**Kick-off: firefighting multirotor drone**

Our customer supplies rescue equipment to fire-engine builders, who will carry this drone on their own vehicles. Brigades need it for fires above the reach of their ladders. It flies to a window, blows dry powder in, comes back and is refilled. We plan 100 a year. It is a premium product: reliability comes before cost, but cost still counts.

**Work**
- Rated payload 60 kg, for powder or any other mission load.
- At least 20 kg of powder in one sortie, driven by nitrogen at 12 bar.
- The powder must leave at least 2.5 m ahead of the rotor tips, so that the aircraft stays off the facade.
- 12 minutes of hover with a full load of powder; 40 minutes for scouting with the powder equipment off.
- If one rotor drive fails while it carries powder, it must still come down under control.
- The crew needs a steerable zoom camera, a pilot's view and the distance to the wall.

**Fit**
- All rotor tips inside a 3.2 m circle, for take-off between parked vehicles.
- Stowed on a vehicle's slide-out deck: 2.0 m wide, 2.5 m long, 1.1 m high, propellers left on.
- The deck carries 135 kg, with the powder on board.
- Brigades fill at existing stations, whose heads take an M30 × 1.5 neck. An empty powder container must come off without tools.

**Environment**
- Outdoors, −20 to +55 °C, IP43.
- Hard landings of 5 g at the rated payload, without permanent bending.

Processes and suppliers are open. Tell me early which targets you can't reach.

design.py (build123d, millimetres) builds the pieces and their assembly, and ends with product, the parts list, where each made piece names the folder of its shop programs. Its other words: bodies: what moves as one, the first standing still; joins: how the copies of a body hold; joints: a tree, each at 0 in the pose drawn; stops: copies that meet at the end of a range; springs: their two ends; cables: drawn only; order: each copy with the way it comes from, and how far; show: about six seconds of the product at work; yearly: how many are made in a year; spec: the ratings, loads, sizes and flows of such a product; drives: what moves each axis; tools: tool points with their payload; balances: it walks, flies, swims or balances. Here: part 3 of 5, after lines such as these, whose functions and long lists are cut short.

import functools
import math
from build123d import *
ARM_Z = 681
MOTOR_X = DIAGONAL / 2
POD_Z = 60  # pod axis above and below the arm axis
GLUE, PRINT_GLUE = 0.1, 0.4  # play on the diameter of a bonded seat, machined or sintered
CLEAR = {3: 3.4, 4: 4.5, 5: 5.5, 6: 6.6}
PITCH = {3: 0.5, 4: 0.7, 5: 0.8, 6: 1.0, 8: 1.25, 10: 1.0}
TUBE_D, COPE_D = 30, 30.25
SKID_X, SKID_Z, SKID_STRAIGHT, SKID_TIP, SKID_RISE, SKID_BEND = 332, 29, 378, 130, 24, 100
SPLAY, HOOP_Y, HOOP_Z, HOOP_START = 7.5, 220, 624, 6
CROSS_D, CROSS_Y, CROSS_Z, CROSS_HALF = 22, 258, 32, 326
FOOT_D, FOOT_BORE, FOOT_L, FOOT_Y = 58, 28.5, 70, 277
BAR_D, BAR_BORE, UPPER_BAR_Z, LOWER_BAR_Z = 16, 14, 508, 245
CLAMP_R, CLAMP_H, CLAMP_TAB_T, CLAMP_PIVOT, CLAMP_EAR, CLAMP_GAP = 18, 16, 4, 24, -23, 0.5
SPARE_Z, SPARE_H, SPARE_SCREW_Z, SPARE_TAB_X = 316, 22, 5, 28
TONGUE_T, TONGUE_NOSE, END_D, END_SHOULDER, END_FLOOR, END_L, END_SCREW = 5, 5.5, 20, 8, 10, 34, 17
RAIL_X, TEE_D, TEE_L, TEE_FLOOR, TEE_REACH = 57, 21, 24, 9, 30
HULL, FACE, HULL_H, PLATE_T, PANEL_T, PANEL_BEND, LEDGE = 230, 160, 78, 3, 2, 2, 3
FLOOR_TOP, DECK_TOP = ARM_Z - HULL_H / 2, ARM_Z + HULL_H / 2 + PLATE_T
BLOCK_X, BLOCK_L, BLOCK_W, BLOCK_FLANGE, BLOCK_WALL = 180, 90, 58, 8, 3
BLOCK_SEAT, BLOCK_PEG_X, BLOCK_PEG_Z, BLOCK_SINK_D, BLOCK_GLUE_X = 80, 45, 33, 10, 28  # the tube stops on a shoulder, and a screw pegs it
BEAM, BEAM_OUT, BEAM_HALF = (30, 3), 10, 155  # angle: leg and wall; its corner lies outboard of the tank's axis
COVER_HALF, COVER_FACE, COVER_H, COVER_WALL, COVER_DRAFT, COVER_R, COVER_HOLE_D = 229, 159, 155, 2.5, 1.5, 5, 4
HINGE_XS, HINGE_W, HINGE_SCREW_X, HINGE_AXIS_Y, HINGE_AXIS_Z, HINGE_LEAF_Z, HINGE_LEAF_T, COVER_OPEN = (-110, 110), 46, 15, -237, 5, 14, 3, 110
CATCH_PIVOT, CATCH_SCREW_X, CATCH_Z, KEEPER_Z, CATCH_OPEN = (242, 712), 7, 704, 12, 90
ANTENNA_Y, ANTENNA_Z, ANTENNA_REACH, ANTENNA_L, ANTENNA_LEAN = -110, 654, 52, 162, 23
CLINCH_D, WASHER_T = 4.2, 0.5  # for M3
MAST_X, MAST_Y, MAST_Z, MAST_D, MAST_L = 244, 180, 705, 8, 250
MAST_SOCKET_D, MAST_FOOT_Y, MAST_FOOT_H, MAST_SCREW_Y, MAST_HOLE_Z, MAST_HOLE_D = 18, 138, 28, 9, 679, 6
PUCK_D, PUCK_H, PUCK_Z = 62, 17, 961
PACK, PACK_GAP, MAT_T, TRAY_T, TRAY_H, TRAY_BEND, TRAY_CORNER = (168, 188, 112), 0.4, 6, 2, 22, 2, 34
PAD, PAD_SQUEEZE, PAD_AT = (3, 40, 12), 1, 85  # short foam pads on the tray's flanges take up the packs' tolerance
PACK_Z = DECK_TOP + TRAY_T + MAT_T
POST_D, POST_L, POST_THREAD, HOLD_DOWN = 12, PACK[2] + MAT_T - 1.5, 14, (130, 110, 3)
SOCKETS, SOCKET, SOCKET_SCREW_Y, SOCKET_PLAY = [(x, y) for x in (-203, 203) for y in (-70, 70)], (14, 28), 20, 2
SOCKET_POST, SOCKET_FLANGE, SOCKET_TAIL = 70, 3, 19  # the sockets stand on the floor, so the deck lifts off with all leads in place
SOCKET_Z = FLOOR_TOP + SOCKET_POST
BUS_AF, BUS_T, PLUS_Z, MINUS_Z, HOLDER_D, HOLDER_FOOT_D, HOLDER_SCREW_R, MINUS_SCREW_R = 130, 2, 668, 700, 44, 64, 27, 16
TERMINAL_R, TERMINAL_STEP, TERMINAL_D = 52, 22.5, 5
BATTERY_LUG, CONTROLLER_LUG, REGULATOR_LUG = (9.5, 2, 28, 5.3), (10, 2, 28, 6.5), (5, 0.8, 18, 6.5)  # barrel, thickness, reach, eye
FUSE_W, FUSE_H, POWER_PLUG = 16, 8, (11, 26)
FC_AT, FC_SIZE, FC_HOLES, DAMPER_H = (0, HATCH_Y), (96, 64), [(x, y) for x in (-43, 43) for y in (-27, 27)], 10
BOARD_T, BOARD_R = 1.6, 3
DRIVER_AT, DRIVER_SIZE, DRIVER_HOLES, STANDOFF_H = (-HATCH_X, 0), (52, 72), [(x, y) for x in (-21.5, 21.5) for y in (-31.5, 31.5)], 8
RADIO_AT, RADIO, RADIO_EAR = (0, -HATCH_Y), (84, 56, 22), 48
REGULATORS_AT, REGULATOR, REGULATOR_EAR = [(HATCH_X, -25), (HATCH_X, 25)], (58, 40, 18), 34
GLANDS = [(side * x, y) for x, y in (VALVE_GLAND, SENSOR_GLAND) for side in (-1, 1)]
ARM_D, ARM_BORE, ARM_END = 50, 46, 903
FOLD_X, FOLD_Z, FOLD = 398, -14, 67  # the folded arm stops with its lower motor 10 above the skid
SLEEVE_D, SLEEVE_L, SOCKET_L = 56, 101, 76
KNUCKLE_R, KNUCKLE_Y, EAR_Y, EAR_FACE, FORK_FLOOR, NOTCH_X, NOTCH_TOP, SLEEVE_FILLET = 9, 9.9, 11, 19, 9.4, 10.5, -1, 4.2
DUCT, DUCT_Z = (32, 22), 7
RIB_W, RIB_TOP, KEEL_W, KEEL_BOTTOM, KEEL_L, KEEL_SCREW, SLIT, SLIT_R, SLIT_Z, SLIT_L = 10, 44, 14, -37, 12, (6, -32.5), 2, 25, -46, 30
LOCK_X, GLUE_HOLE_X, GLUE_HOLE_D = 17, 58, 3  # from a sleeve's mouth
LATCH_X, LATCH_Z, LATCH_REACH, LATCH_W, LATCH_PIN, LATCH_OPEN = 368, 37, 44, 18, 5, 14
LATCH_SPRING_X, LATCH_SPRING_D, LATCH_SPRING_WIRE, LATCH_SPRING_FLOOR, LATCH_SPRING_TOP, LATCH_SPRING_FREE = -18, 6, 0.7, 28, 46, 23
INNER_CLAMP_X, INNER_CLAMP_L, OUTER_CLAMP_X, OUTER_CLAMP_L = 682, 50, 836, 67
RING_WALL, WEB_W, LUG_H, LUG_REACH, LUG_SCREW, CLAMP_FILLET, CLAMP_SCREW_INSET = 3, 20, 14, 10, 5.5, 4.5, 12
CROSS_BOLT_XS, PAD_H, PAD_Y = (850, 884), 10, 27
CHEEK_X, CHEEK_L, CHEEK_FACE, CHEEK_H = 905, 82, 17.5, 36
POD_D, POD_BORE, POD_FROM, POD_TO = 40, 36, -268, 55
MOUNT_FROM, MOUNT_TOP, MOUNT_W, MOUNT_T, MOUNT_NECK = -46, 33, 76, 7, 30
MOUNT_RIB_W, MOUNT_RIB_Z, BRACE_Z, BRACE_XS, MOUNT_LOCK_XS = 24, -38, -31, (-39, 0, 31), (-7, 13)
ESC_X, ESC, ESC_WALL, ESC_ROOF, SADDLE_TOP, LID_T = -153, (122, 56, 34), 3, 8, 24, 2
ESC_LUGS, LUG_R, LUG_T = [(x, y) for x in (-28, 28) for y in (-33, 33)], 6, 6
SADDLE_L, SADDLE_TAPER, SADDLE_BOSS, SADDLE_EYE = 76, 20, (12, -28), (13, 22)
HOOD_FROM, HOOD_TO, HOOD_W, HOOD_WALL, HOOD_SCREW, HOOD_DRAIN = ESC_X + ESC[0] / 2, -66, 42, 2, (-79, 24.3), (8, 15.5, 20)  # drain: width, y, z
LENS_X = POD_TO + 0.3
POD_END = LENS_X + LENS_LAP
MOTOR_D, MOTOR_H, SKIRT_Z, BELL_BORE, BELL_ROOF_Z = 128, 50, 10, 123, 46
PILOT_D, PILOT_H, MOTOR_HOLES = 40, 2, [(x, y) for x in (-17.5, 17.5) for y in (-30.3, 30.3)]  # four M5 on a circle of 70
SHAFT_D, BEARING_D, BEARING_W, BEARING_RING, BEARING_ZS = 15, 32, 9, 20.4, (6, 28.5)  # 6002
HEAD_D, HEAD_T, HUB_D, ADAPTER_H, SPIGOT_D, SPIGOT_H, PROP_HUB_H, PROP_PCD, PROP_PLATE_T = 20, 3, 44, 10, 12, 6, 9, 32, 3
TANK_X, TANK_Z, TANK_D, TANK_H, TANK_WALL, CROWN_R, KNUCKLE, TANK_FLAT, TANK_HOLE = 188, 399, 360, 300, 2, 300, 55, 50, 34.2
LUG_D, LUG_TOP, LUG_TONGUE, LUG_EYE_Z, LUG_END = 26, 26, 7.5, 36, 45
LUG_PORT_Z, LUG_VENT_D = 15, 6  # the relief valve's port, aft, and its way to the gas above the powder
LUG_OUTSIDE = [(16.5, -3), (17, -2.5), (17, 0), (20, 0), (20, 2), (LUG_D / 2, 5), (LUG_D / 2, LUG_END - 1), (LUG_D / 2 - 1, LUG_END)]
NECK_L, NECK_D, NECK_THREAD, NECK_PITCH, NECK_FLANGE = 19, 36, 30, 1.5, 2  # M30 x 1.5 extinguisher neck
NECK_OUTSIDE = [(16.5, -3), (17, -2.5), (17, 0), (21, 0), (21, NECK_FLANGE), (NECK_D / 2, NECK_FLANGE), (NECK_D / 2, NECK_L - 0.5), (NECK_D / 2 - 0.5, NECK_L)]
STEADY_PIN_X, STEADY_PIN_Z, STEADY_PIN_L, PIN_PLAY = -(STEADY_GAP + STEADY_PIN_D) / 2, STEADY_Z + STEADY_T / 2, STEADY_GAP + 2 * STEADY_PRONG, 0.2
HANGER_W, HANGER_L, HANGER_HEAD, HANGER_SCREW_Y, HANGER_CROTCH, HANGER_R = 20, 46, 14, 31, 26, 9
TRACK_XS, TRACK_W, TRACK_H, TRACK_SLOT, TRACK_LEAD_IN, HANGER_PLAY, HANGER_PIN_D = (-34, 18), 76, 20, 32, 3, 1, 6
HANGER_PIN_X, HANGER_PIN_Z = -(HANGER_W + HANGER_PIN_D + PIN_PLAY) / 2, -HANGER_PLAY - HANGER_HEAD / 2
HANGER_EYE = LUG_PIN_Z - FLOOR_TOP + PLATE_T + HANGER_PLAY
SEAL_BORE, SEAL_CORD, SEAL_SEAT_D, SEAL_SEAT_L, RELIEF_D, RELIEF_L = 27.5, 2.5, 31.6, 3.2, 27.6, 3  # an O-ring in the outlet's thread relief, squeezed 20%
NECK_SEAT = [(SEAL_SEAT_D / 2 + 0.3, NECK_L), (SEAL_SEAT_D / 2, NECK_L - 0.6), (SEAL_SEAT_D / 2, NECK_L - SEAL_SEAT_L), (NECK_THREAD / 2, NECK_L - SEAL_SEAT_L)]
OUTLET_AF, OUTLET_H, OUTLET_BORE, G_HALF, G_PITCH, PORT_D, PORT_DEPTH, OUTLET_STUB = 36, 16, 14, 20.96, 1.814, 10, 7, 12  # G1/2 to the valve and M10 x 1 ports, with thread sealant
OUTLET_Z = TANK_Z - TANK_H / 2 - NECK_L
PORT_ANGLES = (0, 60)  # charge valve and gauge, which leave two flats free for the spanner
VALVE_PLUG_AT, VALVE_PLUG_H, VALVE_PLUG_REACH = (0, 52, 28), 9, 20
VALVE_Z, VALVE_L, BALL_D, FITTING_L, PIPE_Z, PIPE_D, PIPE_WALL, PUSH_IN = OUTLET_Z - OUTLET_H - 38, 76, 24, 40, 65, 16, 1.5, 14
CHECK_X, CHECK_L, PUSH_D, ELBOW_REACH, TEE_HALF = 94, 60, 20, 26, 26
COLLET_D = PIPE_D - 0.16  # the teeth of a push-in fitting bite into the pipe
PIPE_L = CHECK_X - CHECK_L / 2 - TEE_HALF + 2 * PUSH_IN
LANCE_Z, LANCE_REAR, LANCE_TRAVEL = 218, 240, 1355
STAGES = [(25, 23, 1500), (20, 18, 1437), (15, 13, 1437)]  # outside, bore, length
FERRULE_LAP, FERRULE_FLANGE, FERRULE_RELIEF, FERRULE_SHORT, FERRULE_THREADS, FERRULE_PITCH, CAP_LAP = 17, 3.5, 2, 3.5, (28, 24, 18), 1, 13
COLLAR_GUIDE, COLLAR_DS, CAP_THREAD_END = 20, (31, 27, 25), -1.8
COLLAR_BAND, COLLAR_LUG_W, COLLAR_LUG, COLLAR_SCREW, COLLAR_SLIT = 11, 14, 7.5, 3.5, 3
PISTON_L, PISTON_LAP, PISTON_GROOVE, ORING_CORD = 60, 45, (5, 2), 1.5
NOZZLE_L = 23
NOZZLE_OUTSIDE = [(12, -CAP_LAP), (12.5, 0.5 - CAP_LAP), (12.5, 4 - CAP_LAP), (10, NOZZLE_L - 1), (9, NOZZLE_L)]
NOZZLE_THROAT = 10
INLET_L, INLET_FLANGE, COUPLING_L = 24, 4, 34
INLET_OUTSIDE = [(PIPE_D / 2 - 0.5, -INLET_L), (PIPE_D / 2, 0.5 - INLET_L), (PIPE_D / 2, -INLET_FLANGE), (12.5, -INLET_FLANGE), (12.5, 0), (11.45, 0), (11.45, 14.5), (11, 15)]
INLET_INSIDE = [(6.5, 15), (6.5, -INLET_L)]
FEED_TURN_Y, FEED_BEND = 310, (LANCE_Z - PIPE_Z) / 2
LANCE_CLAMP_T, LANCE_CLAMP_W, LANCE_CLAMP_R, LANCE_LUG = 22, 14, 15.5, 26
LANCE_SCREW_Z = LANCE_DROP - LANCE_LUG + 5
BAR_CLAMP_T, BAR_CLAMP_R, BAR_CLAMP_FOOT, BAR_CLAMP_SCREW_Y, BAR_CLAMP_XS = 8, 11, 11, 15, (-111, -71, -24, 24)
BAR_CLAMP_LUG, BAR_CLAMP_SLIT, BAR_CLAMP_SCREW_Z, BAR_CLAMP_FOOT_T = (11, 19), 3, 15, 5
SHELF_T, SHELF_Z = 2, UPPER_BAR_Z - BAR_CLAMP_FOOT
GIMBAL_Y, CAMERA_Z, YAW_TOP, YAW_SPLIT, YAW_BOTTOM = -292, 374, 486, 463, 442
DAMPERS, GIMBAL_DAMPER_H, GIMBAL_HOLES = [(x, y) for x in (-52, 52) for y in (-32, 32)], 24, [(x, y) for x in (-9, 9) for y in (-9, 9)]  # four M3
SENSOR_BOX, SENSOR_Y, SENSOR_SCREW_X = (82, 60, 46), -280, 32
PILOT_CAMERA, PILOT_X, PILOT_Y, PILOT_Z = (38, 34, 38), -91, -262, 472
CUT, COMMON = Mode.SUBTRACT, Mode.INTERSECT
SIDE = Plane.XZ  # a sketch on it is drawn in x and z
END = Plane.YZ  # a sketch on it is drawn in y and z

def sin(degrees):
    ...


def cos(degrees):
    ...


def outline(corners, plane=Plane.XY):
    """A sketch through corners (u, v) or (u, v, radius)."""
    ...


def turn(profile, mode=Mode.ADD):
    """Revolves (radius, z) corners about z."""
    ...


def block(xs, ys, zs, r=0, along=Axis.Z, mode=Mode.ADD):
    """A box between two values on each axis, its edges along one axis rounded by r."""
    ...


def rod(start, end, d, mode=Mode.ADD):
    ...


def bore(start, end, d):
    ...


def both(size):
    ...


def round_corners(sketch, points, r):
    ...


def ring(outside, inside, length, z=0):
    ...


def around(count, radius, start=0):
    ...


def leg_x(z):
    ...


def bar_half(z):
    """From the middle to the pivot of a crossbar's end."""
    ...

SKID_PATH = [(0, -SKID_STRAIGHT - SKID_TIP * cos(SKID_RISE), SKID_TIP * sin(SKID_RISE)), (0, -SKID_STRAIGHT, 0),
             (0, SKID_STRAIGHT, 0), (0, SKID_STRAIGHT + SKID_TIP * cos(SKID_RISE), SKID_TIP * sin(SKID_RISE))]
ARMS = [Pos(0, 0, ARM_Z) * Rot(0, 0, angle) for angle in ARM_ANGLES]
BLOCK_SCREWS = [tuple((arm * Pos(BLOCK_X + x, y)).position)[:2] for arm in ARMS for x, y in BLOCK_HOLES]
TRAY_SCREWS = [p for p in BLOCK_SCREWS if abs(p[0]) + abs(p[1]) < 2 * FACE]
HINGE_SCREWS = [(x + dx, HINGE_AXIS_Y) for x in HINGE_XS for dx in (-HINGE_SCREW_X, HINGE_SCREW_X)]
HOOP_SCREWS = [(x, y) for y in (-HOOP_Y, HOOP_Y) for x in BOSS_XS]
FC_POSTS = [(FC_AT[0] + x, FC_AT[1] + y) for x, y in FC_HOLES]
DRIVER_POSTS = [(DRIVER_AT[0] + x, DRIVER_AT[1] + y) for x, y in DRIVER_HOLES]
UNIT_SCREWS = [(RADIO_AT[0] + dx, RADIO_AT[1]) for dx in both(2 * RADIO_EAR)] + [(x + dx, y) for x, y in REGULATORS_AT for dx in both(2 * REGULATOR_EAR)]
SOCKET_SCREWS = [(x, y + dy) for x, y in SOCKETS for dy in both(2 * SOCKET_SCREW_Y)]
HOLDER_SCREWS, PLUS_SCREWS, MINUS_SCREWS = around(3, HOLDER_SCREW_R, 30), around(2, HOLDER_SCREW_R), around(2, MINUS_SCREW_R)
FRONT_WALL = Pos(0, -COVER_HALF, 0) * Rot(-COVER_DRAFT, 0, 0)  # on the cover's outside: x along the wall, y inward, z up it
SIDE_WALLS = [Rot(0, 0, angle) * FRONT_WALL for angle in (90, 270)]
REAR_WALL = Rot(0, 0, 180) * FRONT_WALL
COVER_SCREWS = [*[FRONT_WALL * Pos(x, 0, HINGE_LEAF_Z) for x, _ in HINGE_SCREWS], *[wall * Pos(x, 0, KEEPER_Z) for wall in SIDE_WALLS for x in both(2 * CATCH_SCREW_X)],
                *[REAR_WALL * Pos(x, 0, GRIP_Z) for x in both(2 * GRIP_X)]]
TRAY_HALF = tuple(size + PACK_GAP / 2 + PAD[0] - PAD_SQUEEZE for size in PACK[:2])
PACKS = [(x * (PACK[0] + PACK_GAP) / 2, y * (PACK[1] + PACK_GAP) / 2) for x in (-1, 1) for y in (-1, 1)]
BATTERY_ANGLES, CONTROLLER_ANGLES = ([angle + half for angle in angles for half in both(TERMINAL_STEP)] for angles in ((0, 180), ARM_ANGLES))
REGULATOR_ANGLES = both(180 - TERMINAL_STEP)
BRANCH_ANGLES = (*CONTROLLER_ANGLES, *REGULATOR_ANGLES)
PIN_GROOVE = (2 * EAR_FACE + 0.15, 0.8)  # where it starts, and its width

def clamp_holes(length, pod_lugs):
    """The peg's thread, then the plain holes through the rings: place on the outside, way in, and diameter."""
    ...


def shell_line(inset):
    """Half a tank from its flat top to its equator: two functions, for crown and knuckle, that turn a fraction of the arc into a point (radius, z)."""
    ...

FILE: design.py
def make_tank_shell():
    with BuildPart() as part:
        with BuildSketch(SIDE):
            with BuildLine():
                for inset in (0, TANK_WALL):
                    crown, knuckle = shell_line(inset)
                    Line((TANK_HOLE / 2, TANK_H / 2 - inset), crown(0))
                    ThreePointArc(crown(0), crown(0.5), crown(1))
                    ThreePointArc(knuckle(0), knuckle(0.5), knuckle(1))
                    Line(knuckle(1), (TANK_D / 2 - inset, 0))
                Line((TANK_HOLE / 2, TANK_H / 2), (TANK_HOLE / 2, TANK_H / 2 - TANK_WALL))
                Line((TANK_D / 2, 0), (TANK_D / 2 - TANK_WALL, 0))
            make_face()
        revolve(axis=Axis.Z)
    return part.part


def port(face, way, reach):
    """A blind M10 x 1 thread in a face that looks that way, with a drilling that reaches further in."""
    bore(face, face - way * PORT_DEPTH, PORT_D)
    bore(face, face - way * (PORT_DEPTH + 2), PORT_D - PITCH[PORT_D])
    bore(face, face - way * reach, 3)


def make_tank_lug():
    with BuildPart() as part:
        turn([(0, LUG_OUTSIDE[0][1]), *LUG_OUTSIDE, (0, LUG_END)])
        for side in (-1, 1):
            block((side * LUG_TONGUE / 2, side * LUG_D), both(LUG_D + 2), (LUG_TOP, LUG_END), mode=CUT)
        bore((-LUG_D, 0, LUG_EYE_Z), (LUG_D, 0, LUG_EYE_Z), CLEAR[6])
        bore((0, 0, LUG_OUTSIDE[0][1]), (0, 0, LUG_PORT_Z + LUG_VENT_D / 2), LUG_VENT_D)
        port(Vector(0, LUG_D / 2, LUG_PORT_Z), Vector(0, 1, 0), LUG_D / 2)
    return part.part


def make_tank_neck():
    with BuildPart() as part:
        turn([*NECK_OUTSIDE, *NECK_SEAT, (NECK_THREAD / 2, NECK_OUTSIDE[0][1])])
    return part.part


def make_tank_hanger():
    """A fork with a head that slides in the tank rail; z = 0 is its top."""
    eye = HANGER_EYE
    with BuildPart() as part:
        extrude(outline([(-HANGER_L / 2, 0), (-HANGER_L / 2, -HANGER_HEAD, 2), (-HANGER_R, -HANGER_HEAD, 4.5), (-HANGER_R, eye - HANGER_R, 6), (HANGER_R, eye - HANGER_R, 6),
                         (HANGER_R, -HANGER_HEAD, 4.5), (HANGER_L / 2, -HANGER_HEAD, 2), (HANGER_L / 2, 0)], END), HANGER_W / 2, both=True)
        block(both(LUG_TONGUE + 0.4), both(HANGER_L), (-HANGER_CROTCH, 2 * eye), 3.2, Axis.Y, CUT)
        bore((0, 0, eye), (HANGER_W, 0, eye), CLEAR[6])
        bore((0, 0, eye), (-HANGER_W, 0, eye), 6)
    return part.part


def make_tank_rail():
    """z = 0 on the floor's underside. The tank is lifted until its hanger touches the floor, and pushed in from -x; the slot's end is its stop."""
    mouth, lips = TRACK_XS[0], -HANGER_PLAY - HANGER_HEAD

    def way_in(width, end):
        half = [(mouth, width / 2 + TRACK_LEAD_IN), (mouth + 2 * TRACK_LEAD_IN, width / 2), end]
        return outline(half + [(c[0], -c[1], *c[2:]) for c in half[::-1]])

    with BuildPart() as part:
        block(TRACK_XS, both(TRACK_W), (-TRACK_H, 0), 3)
        extrude(way_in(HANGER_L + HANGER_PLAY, (TRACK_XS[1], (HANGER_L + HANGER_PLAY) / 2)), lips, dir=(0, 0, 1), mode=CUT)
        extrude(way_in(TRACK_SLOT, (HANGER_W / 2 + PIN_PLAY, TRACK_SLOT / 2, 3.1)), -TRACK_H, dir=(0, 0, 1), mode=CUT)
        for y in both(2 * HANGER_SCREW_Y):
            bore((0, y, 0), (0, y, -TRACK_H), 6)
        bore((HANGER_PIN_X, -TRACK_W, HANGER_PIN_Z), (HANGER_PIN_X, TRACK_W, HANGER_PIN_Z), HANGER_PIN_D + PIN_PLAY)
    return part.part


OUTLET_UPPER = [(OUTLET_AF / 2, 0), (RELIEF_D / 2, 0), (RELIEF_D / 2, RELIEF_L), (NECK_THREAD / 2, RELIEF_L), (NECK_THREAD / 2, OUTLET_STUB + 1), (NECK_THREAD / 2 - 1, OUTLET_STUB + 2)]
OUTLET_LOWER = [(G_HALF / 2 - 1.2, -OUTLET_H - OUTLET_STUB), (G_HALF / 2, 1.2 - OUTLET_H - OUTLET_STUB), (G_HALF / 2, -OUTLET_H - 3), (G_HALF / 2 - 1.3, -OUTLET_H - 3), (G_HALF / 2 - 1.3, -OUTLET_H)]


def make_tank_outlet():
    """Hexagon adapter from the neck to the valve; z = 0 is the face that bears on the neck."""
    with BuildPart() as part:
        with BuildSketch():
            RegularPolygon(OUTLET_AF / 2, 6, major_radius=False, rotation=30)
        extrude(amount=-OUTLET_H)
        turn([(0, -OUTLET_H - OUTLET_STUB), *OUTLET_LOWER, *OUTLET_UPPER[1:], (0, OUTLET_STUB + 2)])
        bore((0, 0, -50), (0, 0, 50), OUTLET_BORE)
        for angle in PORT_ANGLES:
            way = Vector(cos(angle), sin(angle), 0)
            port(way * OUTLET_AF / 2 - Vector(0, 0, OUTLET_H / 2), way, OUTLET_AF / 2)
    return part.part


def port_stud():
    rod((1 - PORT_DEPTH, 0, 0), (0, 0, 0), PORT_D)
    with BuildSketch(END) as hexagon:
        RegularPolygon(6, 6, major_radius=False)
    extrude(hexagon.sketch, 5)


def make_charge_valve():
    with BuildPart() as part:
        port_stud()
        rod((0, 0, 0), (30, 0, 0), 9)
        rod((26, 0, 6), (26, 0, -12), 10)
        with Locations((26, 0, -12)):
            Cone(12, 11, 7, align=(Align.CENTER, Align.CENTER, Align.MAX))
    return part.part


def make_gauge():
    with BuildPart() as part:
        port_stud()
        rod((5, 0, 0), (15, 0, 0), 20)
    return part.part


def make_relief_valve():
    with BuildPart() as part:
        port_stud()
        rod((5, 0, 0), (10, 0, 0), 9)
    return part.part


def make_valve_body():
    """Bought ball valve about its ball: the flow runs along z, the actuator lies at +y."""
    end = VALVE_L / 2
    with BuildPart() as part:
        turn([(0, -end), (14, -end), (14, -20), (17, -14), (17, 14), (14, 20), (14, end), (0, end)])
        rod((0, 0, 0), (0, 22, 0), 26)
        block(both(48), (20, 26), (-24, 26), 5, Axis.Y)
        block((-21, 17), (26, 68), (-48, 28), 3, Axis.Y)
        rod((-2, 68, -28), (-2, 72, -28), 18)
        with BuildSketch(Plane((-2, 72, -28), z_dir=(0, 1, 0))):
            RegularPolygon(5, 6, major_radius=False)
        extrude(amount=-3, mode=CUT)
        bore(VALVE_PLUG_AT, Vector(VALVE_PLUG_AT) - (0, 0, 7), 7)
        bore((0, 0, -end), (0, 0, end), OUTLET_BORE)
        for side in (-1, 1):
            bore((0, 0, side * end), (0, 0, side * (end - OUTLET_STUB - 1)), G_HALF)
        Sphere(BALL_D / 2 + 0.03, mode=CUT)
        bore((0, 0, 0), (0, 30, 0), 8.06)
    return part.part


def make_valve_plug():
    """z = 0 on the actuator's top; the lead leaves toward +x."""
    with BuildPart() as part:
        turn([(0, -6), (3.52, -6), (3.52, 0), (5, 0), (5, VALVE_PLUG_H + 5, 2), (0, VALVE_PLUG_H + 5)])
        rod((0, 0, VALVE_PLUG_H), (VALVE_PLUG_REACH, 0, VALVE_PLUG_H), 8)
    return part.part


def make_valve_ball():
    with BuildPart() as part:
        Sphere(BALL_D / 2)
        rod((0, 0, 0), (0, 29.9, 0), 8)
        bore((-BALL_D, 0, 0), (BALL_D, 0, 0), OUTLET_BORE)
    return part.part


def make_stud_fitting():
    """G1/2 to 16 mm push-in; z = 0 bears on the valve."""
    with BuildPart() as part:
        turn([(6.5, OUTLET_STUB), (G_HALF / 2, OUTLET_STUB), (G_HALF / 2, 0), (12, 0), (12, -10), (13.5, -11), (13.5, -17), (12.7, -17), (12.7, -19), (13.5, -19), (13.5, -26), (11, -28), (11, -FITTING_L),
              (COLLET_D / 2, -FITTING_L), (COLLET_D / 2, PUSH_IN - FITTING_L), (6.5, PUSH_IN - FITTING_L)])
    return part.part


def release_collar(mouth, way, tab=False):
    """The ring that frees the pipe from a push-in fitting."""
    rod(mouth - way * 2.5, mouth, PUSH_D + 3)
    if tab:
        rod(mouth - way * 2, mouth - way * 2 + Vector(0, 0, PUSH_D / 2 + 5), 3.6)


def make_elbow():
    """Push-in elbow about its corner: the stem points up, the socket to +x."""
    top, inside = VALVE_Z - VALVE_L / 2 - FITTING_L - PIPE_Z, PIPE_D - 2 * PIPE_WALL
    with BuildPart() as part:
        turn([(0, -9), (8.5, -9, 3), (8.5, 14), (12, 16), (12, top - 4), (PIPE_D / 2, top - 2), (PIPE_D / 2, top + PUSH_IN), (0, top + PUSH_IN)])
        rod((0, 0, 0), (ELBOW_REACH, 0, 0), 16.4)
        rod((ELBOW_REACH - PUSH_IN - 2, 0, 0), (ELBOW_REACH, 0, 0), PUSH_D)
        release_collar(Vector(ELBOW_REACH, 0, 0), Vector(1, 0, 0), tab=True)
        bore((0, 0, -inside / 2 + 1), (0, 0, 100), inside)
        bore((0, 0, 0), (ELBOW_REACH, 0, 0), inside - 1)
        bore((ELBOW_REACH - PUSH_IN, 0, 0), (ELBOW_REACH, 0, 0), COLLET_D)
    return part.part


def push_in_straight(length):
    r, end = PUSH_D / 2, length / 2
    with BuildPart() as part:
        half = [(PIPE_D / 2 - PIPE_WALL, end - PUSH_IN), (COLLET_D / 2, end - PUSH_IN), (COLLET_D / 2, end), (r + 1.5, end), (r + 1.5, end - 2.5), (r - 1, end - 2.5), (r - 1, end - 8), (r, end - 9)]
        turn(half + [(r, -z) for r, z in half[::-1]])
    return part.part


def make_check_valve():
    """Bought: it keeps one tank from blowing into the other; its flap and spring are left out"""
    return push_in_straight(CHECK_L)


def make_pipe_tee():
    with BuildPart() as part:
        rod((-TEE_HALF, 0, 0), (TEE_HALF, 0, 0), PUSH_D)
        rod((0, 0, 0), (0, TEE_HALF, 0), PUSH_D - 0.4)
        for way in (Vector(1, 0, 0), Vector(-1, 0, 0), Vector(0, 1, 0)):
            release_collar(way * TEE_HALF, way)
            bore((0, 0, 0), way * TEE_HALF, PIPE_D - 2 * PIPE_WALL - 0.4 * way.Y)
            bore(way * (TEE_HALF - PUSH_IN), way * TEE_HALF, COLLET_D)
    return part.part


def make_cross_pipe():
    with BuildPart() as part:
        add(ring(PIPE_D, PIPE_D - 2 * PIPE_WALL, PIPE_L))
    return part.part


COUPLING_Z = PUSH_IN - INLET_L - COUPLING_L / 2
FEED_START, FEED_END = TEE_HALF - PUSH_IN, LANCE_REAR - COUPLING_Z + COUPLING_L / 2 - PUSH_IN


def make_feed_pipe():
    with BuildPart() as part:
        with BuildLine(END) as path:
            Line((FEED_START, 0), (FEED_TURN_Y, 0))
            TangentArc((FEED_TURN_Y, 0), (FEED_TURN_Y, 2 * FEED_BEND), tangent=(1, 0))
            Line((FEED_TURN_Y, 2 * FEED_BEND), (FEED_END, 2 * FEED_BEND))
        with BuildSketch(Plane((0, FEED_START, 0), z_dir=(0, 1, 0))):
            Circle(PIPE_D / 2)
            Circle(PIPE_D / 2 - PIPE_WALL, mode=CUT)
        sweep(path=path.line)
    return part.part


# ---------------------------------------------------------------- lance
BAND_Z = COLLAR_GUIDE - COLLAR_BAND


def collar_screw(stage):
    """Where the screw's head bears."""
    return Vector(COLLAR_LUG_W / 2, -COLLAR_DS[stage] / 2 - COLLAR_SCREW, BAND_Z + COLLAR_BAND / 2)


def ferrule_line(stage):
    r, thread, relief, rear = COLLAR_DS[stage] / 2, FERRULE_THREADS[stage] / 2, FERRULE_THREADS[stage] / 2 - 0.7, FERRULE_FLANGE - FERRULE_LAP
    return [(r - 0.5, -FERRULE_LAP), (r, 0.5 - FERRULE_LAP), (r, rear), (relief, rear), (relief, rear + FERRULE_RELIEF), (thread, rear + FERRULE_RELIEF), (thread, -FERRULE_SHORT - 0.6), (thread - 0.6, -FERRULE_SHORT)]


def ferrule(stage):
    """Bonded on the front of a stage, z = 0 at the tube's end."""
    seat = (STAGES[stage][0] + GLUE) / 2
    with BuildPart() as part:
        turn([*ferrule_line(stage), (seat, -FERRULE_SHORT), (seat, 0.5 - FERRULE_LAP), (seat + 0.5, -FERRULE_LAP)])
    return part.part


def make_outer_ferrule():
    return ferrule(0)


def make_middle_ferrule():
    return ferrule(1)


def make_inner_ferrule():
    return ferrule(2)


def cap_socket(stage):
    """The thread in a collar or the nozzle; the floor of its core bears on the tube's end, at z = 0."""
    r = FERRULE_THREADS[stage] / 2
    return [(r, -CAP_LAP), (r, CAP_THREAD_END), (r - FERRULE_PITCH / 2, CAP_THREAD_END), (r - FERRULE_PITCH / 2, 0)]


def collar(stage):
    """Screwed onto a stage's ferrule, z = 0 at the tube's end; it guides the next stage, stops its piston, and clamps it with a slit band."""
    r, guide, rear = COLLAR_DS[stage] / 2, (STAGES[stage + 1][0] + GLUE) / 2, -CAP_LAP
    head = collar_screw(stage)
    with BuildPart() as part:
        with BuildSketch(Plane.XY.offset(BAND_Z)) as band:
            Circle(r)
            Rectangle(COLLAR_LUG_W, r + COLLAR_LUG, align=(Align.CENTER, Align.MAX))
            round_corners(band, [(x, 2 - r) for x in both(COLLAR_LUG_W)], 3.2)
        extrude(amount=COLLAR_BAND)
        rod((0, 0, rear), (0, 0, BAND_Z), 2 * r)
        turn([(0, rear), *cap_socket(stage), (guide, 0), (guide, COLLAR_GUIDE), (0, COLLAR_GUIDE)], CUT)
        block(both(4 * r), (-2 * r, 0), (BAND_Z - SLIT, BAND_Z), mode=CUT)
        block(both(COLLAR_SLIT), (-2 * r, 0), (BAND_Z, COLLAR_GUIDE), mode=CUT)
        bore(head, head - (COLLAR_LUG_W / 2, 0, 0), CLEAR[4])
        bore(head, head - (COLLAR_LUG_W, 0, 0), 4)
    return part.part


def make_outer_collar():
    return collar(0)


def make_inner_collar():
    return collar(1)


def piston_lines(stage):
    """Bonded on the rear of the next stage, z = 0 at that tube's end."""
    r, seat, rear = (STAGES[stage][1] - GLUE) / 2, (STAGES[stage + 1][0] + GLUE) / 2, PISTON_LAP - PISTON_L
    return [(r - 0.5, rear), (r, rear + 0.5), (r, PISTON_LAP)], [(seat + 0.3, PISTON_LAP), (seat, PISTON_LAP - 0.3), (seat, 0), (seat - 1.55, 0), (seat - 1.55, rear)]


def groove_d(stage):
    return STAGES[stage][1] - 2.5


def piston(stage):
    outside, inside = piston_lines(stage)
    with BuildPart() as part:
        turn(outside + inside)
        add(ring(30, groove_d(stage), PISTON_GROOVE[1], PISTON_LAP - PISTON_L + PISTON_GROOVE[0]), mode=CUT)
    return part.part


def make_outer_piston():
    return piston(0)


def make_inner_piston():
    return piston(1)


def make_nozzle():
    with BuildPart() as part:
        turn([*NOZZLE_OUTSIDE, (NOZZLE_THROAT / 2, NOZZLE_L), (NOZZLE_THROAT / 2, 0), *cap_socket(2)[::-1]])
    return part.part

def make_lance_inlet():
    """Its stem plugs into a push-in coupling: with that released and the clamps slack, the lance slides out forward."""
    with BuildPart() as part:
        turn(INLET_OUTSIDE + INLET_INSIDE)
    return part.part


# ---------------------------------------------------------------- camera and sensors
def make_bar_clamp():
    """Slit on top, with a foot below for two screws; the bar runs along x."""
    foot, lug = BAR_CLAMP_SCREW_Y + 4, BAR_CLAMP_LUG[0] / 2
    with BuildPart() as part:
        with BuildSketch(END) as side:
            Circle(BAR_CLAMP_R)
            Polygon((-foot, -BAR_CLAMP_FOOT), (foot, -BAR_CLAMP_FOOT), (foot, BAR_CLAMP_FOOT_T - BAR_CLAMP_FOOT), (-foot, BAR_CLAMP_FOOT_T - BAR_CLAMP_FOOT), align=None)
            Polygon((-lug, 0), (lug, 0), (lug, BAR_CLAMP_LUG[1]), (-lug, BAR_CLAMP_LUG[1]), align=None)
            round_corners(side, [(-9.2, -6), (9.2, -6), (-lug, 9.5), (lug, 9.5)], 1.7)
            Circle(BAR_D / 2, mode=CUT)
            Rectangle(BAR_CLAMP_SLIT, 30, align=(Align.CENTER, Align.MIN), mode=CUT)
        extrude(amount=BAR_CLAMP_T / 2, both=True)
        z = BAR_CLAMP_SCREW_Z
        bore((0, 0, z), (0, -foot, z), CLEAR[3])
        bore((0, 0, z), (0, foot, z), 3)
        for y in both(2 * BAR_CLAMP_SCREW_Y):
            bore((0, y, -BAR_CLAMP_FOOT), (0, y, BAR_CLAMP_FOOT_T - BAR_CLAMP_FOOT), 3)
    return part.part


SHELF_SCREWS = [(x, -HOOP_Y + y) for x in BAR_CLAMP_XS for y in both(2 * BAR_CLAMP_SCREW_Y)]
DAMPER_POINTS = [(x, GIMBAL_Y + y) for x, y in DAMPERS]
SENSOR_SCREWS = [(x, SENSOR_Y) for x in both(2 * SENSOR_SCREW_X)]
PILOT_SCREWS = [(PILOT_X + x, PILOT_Y) for x in (-10, 10)]


def make_gimbal_shelf():
    """About the gimbal's yaw axis."""
    back, (dx, dy) = -HOOP_Y - GIMBAL_Y + BAR_CLAMP_SCREW_Y + 6, DAMPERS[-1]
    half = [(31, back, 4), (31, dy + 9, 3), (dx + 9, dy + 9, 7), (dx + 9, dy - 9, 7), (40, dy - 14, 3), (40, 14 - dy, 3), (dx + 9, 9 - dy, 7), (dx + 9, -dy - 9, 7), (24, -dy - 2, 6)]
    with BuildPart() as part:
        extrude(outline(half + [(-c[0], *c[1:]) for c in half[::-1]]), SHELF_T)
        for x, y in SHELF_SCREWS[4:] + DAMPER_POINTS + SENSOR_SCREWS:
            bore((x, y - GIMBAL_Y, 0), (x, y - GIMBAL_Y, SHELF_T), CLEAR[3])
    return part.part


def make_pilot_shelf():
    """About the pilot camera's middle."""
    back = -HOOP_Y - PILOT_Y + BAR_CLAMP_SCREW_Y + 6
    with BuildPart() as part:
        block(both(52), (-12, back), (0, SHELF_T), 4)
        for x, y in SHELF_SCREWS[:4] + PILOT_SCREWS:
            bore((x - PILOT_X, y - PILOT_Y, 0), (x - PILOT_X, y - PILOT_Y, SHELF_T), CLEAR[3])
    return part.part


def make_gimbal_damper():
    with BuildPart() as part:
        half = [(1.5, 6), (1.5, 0), (8, 0), (8, 2), (4, 3), (4, 6), (8, 9, 2)]
        turn([(0, 6), *half, *[(c[0], GIMBAL_DAMPER_H - c[1], *c[2:]) for c in half[::-1]], (0, GIMBAL_DAMPER_H - 6)])
    return part.part


CRADLE_T = 3
CRADLE_Z = SHELF_Z - SHELF_T - GIMBAL_DAMPER_H - CRADLE_T


def make_gimbal_cradle():
    """Hangs on the four dampers and carries the gimbal under its hub; z = 0 is the underside of its pads."""
    hub = YAW_TOP - CRADLE_Z
    reach = math.hypot(*DAMPERS[-1])
    with BuildPart() as leg:
        extrude(outline([(12, hub), (30, hub, 4), (reach - 13, 0, 4), (reach, 0), (reach, CRADLE_T), (reach - 11.5, CRADLE_T, 2), (31.5, hub + CRADLE_T, 5), (12, hub + CRADLE_T)], SIDE), 6, both=True)
        rod((reach, 0, 0), (reach, 0, CRADLE_T), 18)
        bore((reach, 0, 0), (reach, 0, CRADLE_T), CLEAR[3])
    with BuildPart() as part:
        rod((0, 0, hub), (0, 0, hub + CRADLE_T), 40)
        with Locations(*[Rot(0, 0, math.degrees(math.atan2(y, x))) for x, y in DAMPERS]):
            add(leg.part)
        for x, y in GIMBAL_HOLES:
            bore((x, y, hub), (x, y, hub + CRADLE_T), CLEAR[3])
    return part.part


def make_gimbal_base():
    """The bought gimbal's four parts are drawn about the point where its axes meet."""
    top = YAW_TOP - CAMERA_Z
    with BuildPart() as part:
        turn([(0, top), (17.5, top), (17.5, YAW_SPLIT - CAMERA_Z + 2), (16, YAW_SPLIT - CAMERA_Z), (5, YAW_SPLIT - CAMERA_Z), (5, top - 10), (0, top - 10)])
        for x, y in GIMBAL_HOLES:
            bore((x, y, top), (x, y, top - 7), 3)
    return part.part


def make_gimbal_yaw_arm():
    low = YAW_BOTTOM - CAMERA_Z
    with BuildPart() as part:
        turn([(0, low), (14.5, low, 1), (14.5, YAW_SPLIT - CAMERA_Z - 0.1), (4.97, YAW_SPLIT - CAMERA_Z - 0.1), (4.97, YAW_TOP - CAMERA_Z - 10.1), (0, YAW_TOP - CAMERA_Z - 10.1)])
        extrude(outline([(0, low + 11), (0, low + 1), (50, low + 1, 20), (86, 28, 20), (86, 0), (97, 0), (97, 33, 30), (55, low + 11, 30)], END), 9.5, both=True)
        rod((0, 72, 0), (0, 98, 0), 34)
        bore((0, 72, 0), (0, 86, 0), 10)
    return part.part


def make_gimbal_roll_arm():
    with BuildPart() as part:
        extrude(outline([(0, 71.9), (-57, 71.9, 26), (-57, 0), (-50, 0), (-50, 64, 19), (0, 64)]), 11, both=True)
        rod((0, 62, 0), (0, 71.9, 0), 30)
        rod((0, 70, 0), (0, 85.9, 0), 9.94)
        rod((-58, 0, 0), (-31.1, 0, 0), 28)
        bore((-58, 0, 0), (-57.3, 0, 0), 22)
        bore((-45, 0, 0), (-31, 0, 0), 10)
    return part.part


def make_gimbal_camera():
    with BuildPart() as part:
        block(both(62), (-42, 48), both(62), 14, Axis.Y)
        chamfer(part.edges().group_by(Axis.Y)[0] + part.edges().group_by(Axis.Y)[-1], 3)
        rod((0, -52, 0), (0, -40, 0), 54)
        bore((0, -52, 0), (0, -47, 0), 46)
        bore((0, -52, 0), (0, -50.5, 0), 50)
        for x, z in around(4, 32, 45):
            bore((x, -42, z), (x, -40, z), 3.5)
        rod((30, 0, 0), (39, 0, 0), 22)
        rod((-44.9, 0, 0), (-30, 0, 0), 9.94)
    return part.part


def make_lens(d):
    with BuildPart() as part:
        with BuildSketch(SIDE):
            with BuildLine():
                Polyline((0, 4), (0, 0), (d / 2, 0), (d / 2, 1))
                TangentArc((0, 4), (d / 2, 1), tangent=(1, 0))
            make_face()
        revolve(axis=Axis.Z)
    return part.part


SENSOR_WINDOW = (-20, 24, 28)  # x, z, diameter


def make_sensor_box():
    with BuildPart() as part:
        block(both(SENSOR_BOX[0]), both(SENSOR_BOX[1]), (0, SENSOR_BOX[2]), 4, Axis.Y)
        front = -SENSOR_BOX[1] / 2
        bore((SENSOR_WINDOW[0], front, SENSOR_WINDOW[1]), (SENSOR_WINDOW[0], front + 4, SENSOR_WINDOW[1]), SENSOR_WINDOW[2])
        bore((19, front, SENSOR_WINDOW[1]), (19, front + 8, SENSOR_WINDOW[1]), 10)
        for x in both(2 * SENSOR_SCREW_X):
            bore((x, 0, 0), (x, 0, 7), 3)
    return part.part


def make_pilot_camera():
    top = SHELF_Z - SHELF_T - PILOT_Z
    with BuildPart() as part:
        block(both(PILOT_CAMERA[0]), both(PILOT_CAMERA[1]), both(PILOT_CAMERA[2]), 4, Axis.Y)
        block(both(30), both(16), (0, top))
        rod((0, 0, 0), (0, -PILOT_CAMERA[1] / 2 - 8, 0), 32)
        bore((0, -PILOT_CAMERA[1] / 2 - 8, 0), (0, -PILOT_CAMERA[1] / 2 - 4, 0), 8)
        bore((0, -PILOT_CAMERA[1] / 2 - 8, 0), (0, -PILOT_CAMERA[1] / 2 - 7, 0), 26)
        for x, _ in PILOT_SCREWS:
            bore((x - PILOT_X, 0, top), (x - PILOT_X, 0, top - 7), 3)
    return part.part


# ---------------------------------------------------------------- where every copy stands
UP, DOWN, PX, NX, PY, NY = (0, 0, 1), (0, 0, -1), (1, 0, 0), (-1, 0, 0), (0, 1, 0), (0, -1, 0)
OVER, BACK = Rot(180, 0, 0), Rot(0, 0, 180)


def facing(point, way):
    """A place whose z points that way: a screw's head lies on that side."""
    return Location(Plane(point, z_dir=way))


def each(frames, *places):
    return [frame * place for frame in frames for place in places or [Pos()]]


def level(points, z, way=UP):
    return [facing((x, y, z), way) for x, y in points]


def on_leg(side, y, z):
    """z along the leg, x inboard, y away from the tanks; the pivot of its clamp lies at height z."""
    z += CLAMP_PIVOT * sin(SPLAY)
    leg = Location(Plane((side * leg_x(z), y, z), x_dir=(-side * cos(SPLAY), 0, -sin(SPLAY)), z_dir=(-side * sin(SPLAY), 0, cos(SPLAY))))
    return leg if side * y < 0 else leg * OVER


FOLDS = each(ARMS, Pos(FOLD_X, 0, 0))
LEVERS = each(ARMS, Pos(LATCH_X, 0, LATCH_Z))
PODS = each(ARMS, Pos(MOTOR_X, 0, POD_Z), Pos(MOTOR_X, 0, -POD_Z) * OVER)
MOTORS = each(PODS, Pos(0, 0, MOUNT_TOP))
HANDS = [1, -1, -1, 1, 1, -1, -1, 1]  # 1: anticlockwise from above
PROP_Z = MOTOR_H + ADAPTER_H + PROP_HUB_H / 2
PROPS = [motor * Pos(0, 0, PROP_Z) * Rot(180 * (k % 2), 0, 0) for k, motor in enumerate(MOTORS)]
PROP_PIECES = [f"{('Propeller', 'Lower propeller')[k % 2]} {'CCW' if hand > 0 else 'CW'}" for k, hand in enumerate(HANDS)]
INNER_CLAMPS, OUTER_CLAMPS = each(ARMS, Pos(INNER_CLAMP_X, 0, 0)), each(ARMS, Pos(OUTER_CLAMP_X, 0, 0))
CHEEKS = each(ARMS, Pos(CHEEK_X, 0, 0), Pos(CHEEK_X, 0, 0) * OVER)
SKIDS = [Pos(x, 0, SKID_Z) for x in both(2 * SKID_X)]
BAR_LINES = [(-HOOP_Y, UPPER_BAR_Z), (-HOOP_Y, LOWER_BAR_Z), (HOOP_Y, LOWER_BAR_Z)]
BARS = [Pos(0, y, z) * Rot(0, 0, 180 * (y > 0)) for y, z in BAR_LINES]
LEG_CLAMPS = [on_leg(side, y, z) for y, z in BAR_LINES for side in (-1, 1)]
BAR_ENDS = [bar * Pos(side * math.copysign(bar_half(z), -y), 0, 0) * Rot(0, 90 * side * math.copysign(1, y), 0) for bar, (y, z) in zip(BARS, BAR_LINES) for side in (-1, 1)]
SPARE_CLAMPS = each([on_leg(side, -HOOP_Y, SPARE_Z - CLAMP_PIVOT * sin(SPLAY)) for side in (-1, 1)], Pos(), OVER)
TANKS = [Pos(-TANK_X, 0, TANK_Z), Pos(TANK_X, 0, TANK_Z) * BACK]
OUTLETS, VALVES, ELBOWS = (each(TANKS, Pos(0, 0, z - TANK_Z)) for z in (OUTLET_Z, VALVE_Z, PIPE_Z))
PORTS = [each(OUTLETS, Rot(0, 0, angle) * Pos(OUTLET_AF / 2, 0, -OUTLET_H / 2)) for angle in PORT_ANGLES]
LANCE = Pos(0, LANCE_REAR, LANCE_Z) * Rot(90, 0, 0)
STAGE_ENDS = [STAGES[0][2] + k * (COLLAR_GUIDE + FERRULE_LAP) for k in range(3)]
STAGE_STARTS = [end - stage[2] for end, stage in zip(STAGE_ENDS, STAGES)]
COVER = Pos(0, 0, DECK_TOP)
CATCHES = [Rot(0, 0, angle) * Pos(CATCH_PIVOT[0], 0, CATCH_PIVOT[1]) for angle in (0, 180)]
ANTENNAS = [Pos(HULL, ANTENNA_Y, ANTENNA_Z), Pos(-HULL, ANTENNA_Y, ANTENNA_Z) * BACK]
GIMBAL = Pos(0, GIMBAL_Y, CAMERA_Z)
BAR_CLAMPS = [Pos(x, -HOOP_Y, UPPER_BAR_Z) for x in BAR_CLAMP_XS]
FLOOR_UNDER, DECK_UNDER, SHELF_UNDER = FLOOR_TOP - PLATE_T, DECK_TOP - PLATE_T, SHELF_Z - SHELF_T
FC_Z, DRIVER_Z = FLOOR_TOP + DAMPER_H, FLOOR_TOP + STANDOFF_H
ARM_LUG_Y, POD_LUG_Y = -ARM_D / 2 - RING_WALL - LUG_SCREW, POD_D / 2 + RING_WALL + LUG_SCREW
ESC_Z = SADDLE_TOP + LID_T
CONTROLLERS, UNDER_FLOOR = each(PODS, Pos(ESC_X, 0, ESC_Z)), each(TANKS, Pos(0, 0, FLOOR_UNDER - TANK_Z))
LUGS = [Pos(x, 0, TANK_Z + TANK_H / 2) for x in both(2 * TANK_X)]
STEADIES = each(TANKS, Pos(0, 0, -TANK_H / 2))
BUSBARS = [Pos(0, 0, PLUS_Z), Pos(0, 0, MINUS_Z)]
BUS_LUGS = {"Battery lug": (BATTERY_ANGLES, BATTERY_LUG), "Controller lug": (CONTROLLER_ANGLES, CONTROLLER_LUG), "Regulator lug": (REGULATOR_ANGLES, REGULATOR_LUG)}


def terminal(bar, angle):
    """On a busbar's top face, with x outward."""
    return BUSBARS[bar] * Rot(0, 0, angle) * Pos(TERMINAL_R, 0, BUS_T)


def lug_seat(bar, angle):
    """Every lead that leaves the plus busbar lies on a fuse."""
    return terminal(bar, angle) * Pos(0, 0, FUSE_H * (bar == 0 and angle in BRANCH_ANGLES))


def nut_seats(*lugs):
    return [lug_seat(bar, angle) * Pos(0, 0, BUS_LUGS[name][1][1]) for bar in (0, 1) for name in lugs for angle in BUS_LUGS[name][0]]


def peg_screw(length, pod_lugs):
    at, way, _ = clamp_holes(length, pod_lugs)[0]
    return facing(at, -way)


def lug_screws(length, y, z):
    up = -1 if z < 0 else 1
    return [facing((x, y, z + up * LUG_H / 2), (0, 0, up)) for x in (CLAMP_SCREW_INSET, length - CLAMP_SCREW_INSET)]


def sleeve_screws(way):
    return [facing((way * (SLEEVE_L - LOCK_X), side * SLEEVE_D / 2, 0), (0, side, 0)) for side in (-1, 1)]


def keel_screw(way):
    return facing((way * (SLEEVE_L - KEEL_SCREW[0]), KEEL_W / 2, KEEL_SCREW[1]), PY)


AT = {
    # skid frame
    "Skid": SKIDS,
    "Cross tube": [Pos(0, y, CROSS_Z) for y in both(2 * CROSS_Y)],
    "Hoop": [Pos(0, y, SKID_Z) for y in both(2 * HOOP_Y)],
    "Hoop boss": level(HOOP_SCREWS, HOOP_Z - TUBE_D / 2),
    "Skid foot": each(SKIDS, facing((0, -FOOT_Y, 0), NY), facing((0, FOOT_Y, 0), PY)),
    "Skid cap": each(SKIDS, *[facing(SKID_PATH[a], Vector(SKID_PATH[a]) - Vector(SKID_PATH[b])) for a, b in ((0, 1), (3, 2))]),
    "Leg clamp": each(LEG_CLAMPS, OVER),
    "Leg clamp cap": LEG_CLAMPS,
    "Leg clamp screw": each(LEG_CLAMPS, facing((CLAMP_PIVOT, TONGUE_T / 2 + CLAMP_TAB_T, 0), PY)),
    "Leg clamp ear screw": each(LEG_CLAMPS, facing((CLAMP_EAR, CLAMP_GAP + CLAMP_TAB_T, 0), PY)),
    "Accessory clamp": SPARE_CLAMPS,
    "Accessory spacer": each(SPARE_CLAMPS, facing((SPARE_TAB_X, -TONGUE_T / 2, -SPARE_SCREW_Z), PY)),
    "Accessory tab screw": each(SPARE_CLAMPS, facing((SPARE_TAB_X, TONGUE_T / 2 + CLAMP_TAB_T, -SPARE_SCREW_Z), PY)),
    "Accessory ear screw": each(SPARE_CLAMPS, facing((CLAMP_EAR, CLAMP_GAP + CLAMP_TAB_T, -SPARE_SCREW_Z), PY)),
    "Upper crossbar": BARS[:1],
    "Lower crossbar": BARS[1:],
    "Bar end": BAR_ENDS,
    "Bar end screw": each(BAR_ENDS, facing((0, -END_D / 2, END_SCREW), NY)),
    "Rail tee": [Pos(x, y, LOWER_BAR_Z) * Rot(0, 0, 180 * (y > 0)) for y in both(2 * HOOP_Y) for x in both(2 * RAIL_X)],
    "Rail": [facing((x, TEE_FLOOR + 1 - HOOP_Y, LOWER_BAR_Z), PY) for x in both(2 * RAIL_X)],
    "Tank steady": STEADIES,
    "Steady pin": each(STEADIES, facing((STEADY_PIN_X, STEADY_PIN_L / 2, STEADY_PIN_Z), PY)),
    "Lance clamp": [Pos(0, y, LOWER_BAR_Z) for y in both(2 * HOOP_Y)],
    "Lance clamp screw": [facing((LANCE_CLAMP_W / 2, y, LOWER_BAR_Z + LANCE_SCREW_Z), PX) for y in both(2 * HOOP_Y)],
    # hull and cover
    "Floor": [Pos(0, 0, FLOOR_UNDER)],
    "Hoop screw, thread lock": level(HOOP_SCREWS, FLOOR_TOP),
    "Root block": each(ARMS, Pos(BLOCK_X, 0, 0)),
    "Floor screw, thread lock": level(BLOCK_SCREWS, FLOOR_UNDER, DOWN),
    "Floor beam": each(UNDER_FLOOR, Pos(-BEAM_OUT, 0, PLATE_T) * Rot(0, 0, -90)),
    "End panel": [Pos(0, 0, ARM_Z), Pos(0, 0, ARM_Z) * BACK],
    "Side panel": [Location(END.offset(-HULL)) * Pos(0, ARM_Z)],
    "Mast panel": [Location(END.offset(HULL - PANEL_T)) * Pos(0, ARM_Z)],
    "Deck": [Pos(0, 0, DECK_UNDER)],
    "Deck screw, thread lock": level(TRAY_SCREWS, DECK_TOP + TRAY_T) + level([p for p in BLOCK_SCREWS if p not in TRAY_SCREWS], DECK_TOP),
    "Cover gasket": [COVER],
    "Cover": [COVER],
    "Cover grip": [COVER * REAR_WALL],
    "Cover hinge base": [Pos(x, HINGE_AXIS_Y, DECK_TOP + HINGE_AXIS_Z) for x in HINGE_XS],
    "Cover hinge leaf": [COVER * FRONT_WALL * Pos(x, 0, 0) for x in HINGE_XS],
    "Hinge screw": level(HINGE_SCREWS, DECK_UNDER, DOWN),
    "Cover washer": each([COVER * place for place in COVER_SCREWS], facing((0, COVER_WALL, 0), PY)),
    "Cover screw": each([COVER * place for place in COVER_SCREWS], facing((0, COVER_WALL + WASHER_T, 0), PY)),
    "Catch base": CATCHES,
    "Catch lever": CATCHES,
    "Catch keeper": each([COVER], *SIDE_WALLS),
    "Catch screw": each(CATCHES, *[facing((HULL + 5 - CATCH_PIVOT[0], y, CATCH_Z - CATCH_PIVOT[1]), PX) for y in both(2 * CATCH_SCREW_X)]),
    "Catch nut": each(CATCHES, *[facing((HULL - PANEL_T - CATCH_PIVOT[0], y, CATCH_Z - CATCH_PIVOT[1]), NX) for y in both(2 * CATCH_SCREW_X)]),
    "Antenna": ANTENNAS,
    "Antenna nut": each(ANTENNAS, facing((-PANEL_T, 0, 0), NX)),
    "Mast socket": [Pos(MAST_X, MAST_Y, MAST_Z)],
    "Mast screw": [facing((HULL - PANEL_T, MAST_FOOT_Y + y, MAST_Z), NX) for y in both(2 * MAST_SCREW_Y)],
    "Mast": [Pos(MAST_X, MAST_Y, MAST_Z)],
    "Puck stem": [Pos(MAST_X, MAST_Y, PUCK_Z)],
    "Satellite receiver": [Pos(MAST_X, MAST_Y, PUCK_Z)],
    # batteries and electronics
    "Battery tray": [COVER],
    "Tray pad": [Rot(0, 0, 90 * k) * Pos(TRAY_HALF[k % 2], y, DECK_TOP + TRAY_H - 1) for k in range(4) for y in both(2 * PAD_AT)],
    "Battery mat": [Pos(0, 0, DECK_TOP + TRAY_T)],
    "Battery": [Pos(x, y, PACK_Z) for x, y in PACKS],
    "Battery post": [Pos(0, 0, DECK_TOP + TRAY_T)],
    "Post screw, thread lock": level([(0, 0)], DECK_UNDER, DOWN),
    "Hold-down plate": [Pos(0, 0, PACK_Z + PACK[2])],
    "Star knob": [Pos(0, 0, PACK_Z + PACK[2] + HOLD_DOWN[2])],
    "Battery socket": [Pos(x, y, DECK_TOP) for x, y in SOCKETS],
    "Battery plug": [Pos(x, y, DECK_TOP) for x, y in SOCKETS],
    "Socket post": level(SOCKET_SCREWS, FLOOR_TOP),
    "Socket screw": level(SOCKET_SCREWS, SOCKET_Z + SOCKET_FLANGE),
    "Busbar holder": [Pos(0, 0, FLOOR_TOP)],
    "Plus busbar": BUSBARS[:1],
    "Minus busbar": BUSBARS[1:],
    "Terminal stud": [terminal(bar, angle) * Pos(0, 0, -BUS_T) for bar, angles in enumerate((BATTERY_ANGLES, (*BATTERY_ANGLES, *BRANCH_ANGLES))) for angle in angles],
    "Fuse stud": [terminal(0, angle) * Pos(0, 0, -BUS_T) for angle in BRANCH_ANGLES],
    "Controller fuse": [terminal(0, angle) for angle in CONTROLLER_ANGLES],
    "Regulator fuse": [terminal(0, angle) for angle in REGULATOR_ANGLES],
    **{name: [lug_seat(bar, angle) for bar in (0, 1) for angle in angles] for name, (angles, _) in BUS_LUGS.items()},
    "Controller plug": [lug_seat(bar, angle) for angle in CONTROLLER_ANGLES for bar in (0, 1)],
    "Terminal nut": nut_seats("Battery lug"),
    "Collar nut": nut_seats("Controller lug", "Regulator lug"),
    "Holder screw": level(HOLDER_SCREWS, FLOOR_UNDER, DOWN),
    "Busbar screw": level(PLUS_SCREWS, PLUS_Z + BUS_T) + level(MINUS_SCREWS, MINUS_Z + BUS_T),
    "Board damper": level(FC_POSTS, FLOOR_TOP),
    "Board standoff": level(DRIVER_POSTS, FLOOR_TOP),
    "Flight control board": [Pos(*FC_AT, FC_Z)],
    "Valve driver board": [Pos(*DRIVER_AT, DRIVER_Z)],
    "Board screw": level(FC_POSTS, FC_Z + BOARD_T) + level(DRIVER_POSTS, DRIVER_Z + BOARD_T),
    "Radio unit": [Pos(*RADIO_AT, FLOOR_TOP)],
    "Regulator": [Pos(x, y, FLOOR_TOP) for x, y in REGULATORS_AT],
    "Unit screw, thread lock": level(UNIT_SCREWS, FLOOR_TOP + 2),
    "Cable gland": level(GLANDS, FLOOR_TOP),
    "Gland nut": level(GLANDS, FLOOR_UNDER, DOWN),
    "Mast grommet": [facing((HULL - PANEL_T, MAST_FOOT_Y, MAST_HOLE_Z), PX)],
    # arms
    "Root tube": FOLDS,
    "Root peg screw": each(ARMS, Pos(BLOCK_X + BLOCK_PEG_X, 0, BLOCK_PEG_Z)),
    "Root grommet": each(ARMS, Location(END.offset(BLOCK_X))),
    "Root sleeve": FOLDS,
    "Root lock screw": each(FOLDS, *sleeve_screws(-1)),
    "Root clamp screw": each(FOLDS, keel_screw(-1)),
    "Fold bush": each(FOLDS, *[facing((0, side * KNUCKLE_Y, FOLD_Z), (0, side, 0)) for side in (-1, 1)]),
    "Duct liner": each(FOLDS, *[Location(Plane((way * (SLEEVE_L - SOCKET_L), 0, DUCT_Z), x_dir=PY, z_dir=(way, 0, 0))) for way in (-1, 1)]),
    "Fold pin": each(FOLDS, facing((0, EAR_FACE, FOLD_Z), NY)),
    "Fold pin clip": each(FOLDS, Location(Plane((0, EAR_FACE - PIN_GROOVE[0] - 0.05, FOLD_Z), x_dir=UP, z_dir=NY))),
    "Latch lever": LEVERS,
    "Latch pin": each(LEVERS, *[facing((x, -LATCH_W / 2, 0), PY) for x in (0, LATCH_REACH)]),
    "Latch spring": each(LEVERS, Pos(LATCH_SPRING_X, 0, LATCH_SPRING_FLOOR - LATCH_Z)),
    "Arm sleeve": FOLDS,
    "Arm lock screw": each(FOLDS, *sleeve_screws(1)),
    "Arm clamp screw": each(FOLDS, keel_screw(1)),
    "Arm tube": FOLDS,
    "Arm cap": each(ARMS, Pos(ARM_END, 0, 0)),
    "Inner clamp": INNER_CLAMPS,
    "Inner peg screw": each(INNER_CLAMPS, peg_screw(INNER_CLAMP_L, pod_lugs=True)),
    "Inner clamp screw": each(INNER_CLAMPS, *lug_screws(INNER_CLAMP_L, ARM_LUG_Y, 0), *lug_screws(INNER_CLAMP_L, POD_LUG_Y, POD_Z), *lug_screws(INNER_CLAMP_L, POD_LUG_Y, -POD_Z)),
    "Outer clamp": OUTER_CLAMPS,
    "Outer peg screw": each(OUTER_CLAMPS, peg_screw(OUTER_CLAMP_L, pod_lugs=False)),
    "Outer clamp screw": each(OUTER_CLAMPS, *lug_screws(OUTER_CLAMP_L, ARM_LUG_Y, 0)),
    "Cross bolt": each(ARMS, *[facing((x, -POD_D / 2 - RING_WALL, z), NY) for z in (POD_Z, -POD_Z) for x in CROSS_BOLT_XS]),
    "Brace cheek": CHEEKS,
    "Brace screw": each(CHEEKS, *[facing((x + MOTOR_X - CHEEK_X, CHEEK_FACE, POD_Z + BRACE_Z), PY) for x in BRACE_XS]),
    "Brace cap": each(ARMS, Pos(CHEEK_X + CHEEK_L, 0, 0)),
    # drive pods
    "Pod tube": PODS,
    "Pod plug": each(PODS, facing((POD_FROM, 0, 0), NX)),
    "Motor mount": PODS,
    "Mount screw": each(PODS, *[facing((x, POD_D / 2 + RING_WALL, 0), PY) for x in MOUNT_LOCK_XS]),
    "Controller saddle": each(PODS, Pos(ESC_X, 0, 0)),
    "Saddle screw": each(PODS, facing((ESC_X, 0, SADDLE_BOSS[1]), DOWN)),
    "Controller lid": each(PODS, Pos(ESC_X, 0, SADDLE_TOP)),
    "Lid gasket": CONTROLLERS,
    "Controller housing": CONTROLLERS,
    "Speed controller": CONTROLLERS,
    "Supply plug": CONTROLLERS,
    "Motor plug": CONTROLLERS,
    "Controller screw": each(PODS, *level([(ESC_X + x, y) for x, y in ESC_LUGS], ESC_Z + LUG_T)),
    "Cable hood": each(PODS, Pos(0, 0, ESC_Z)),
    "Lead guard": each(PODS, Pos(0, 0, ESC_Z)),
    "Hood screw": each(PODS, *level([(HOOD_SCREW[0], y) for y in both(2 * HOOD_SCREW[1])], ESC_Z + HOOD_WALL)),
    "Lamp lens": each(PODS, Location(Plane((LENS_X, 0, 0), x_dir=UP, z_dir=PX))),
    "Lamp board": each(PODS, Location(Plane((POD_END, 0, 0), x_dir=UP, z_dir=PX))),
    # motors and propellers
    "Motor base": MOTORS,
    "Motor screw, thread lock": each(MOTORS, *level(MOTOR_HOLES, -MOUNT_T, DOWN)),
    "Stator": MOTORS,
    "Bearing outer ring": each(MOTORS, *[Pos(0, 0, z) for z in BEARING_ZS]),
    "Bearing inner ring": each(MOTORS, *[Pos(0, 0, z) for z in BEARING_ZS]),
    "Bearing spacer": each(MOTORS, Pos(0, 0, BEARING_ZS[0] + BEARING_W)),
    "Motor bell": MOTORS,
    "Magnet ring": MOTORS,
    "Motor shaft": MOTORS,
    "Shaft shim": each(MOTORS, facing((0, 0, BEARING_ZS[0]), DOWN)),
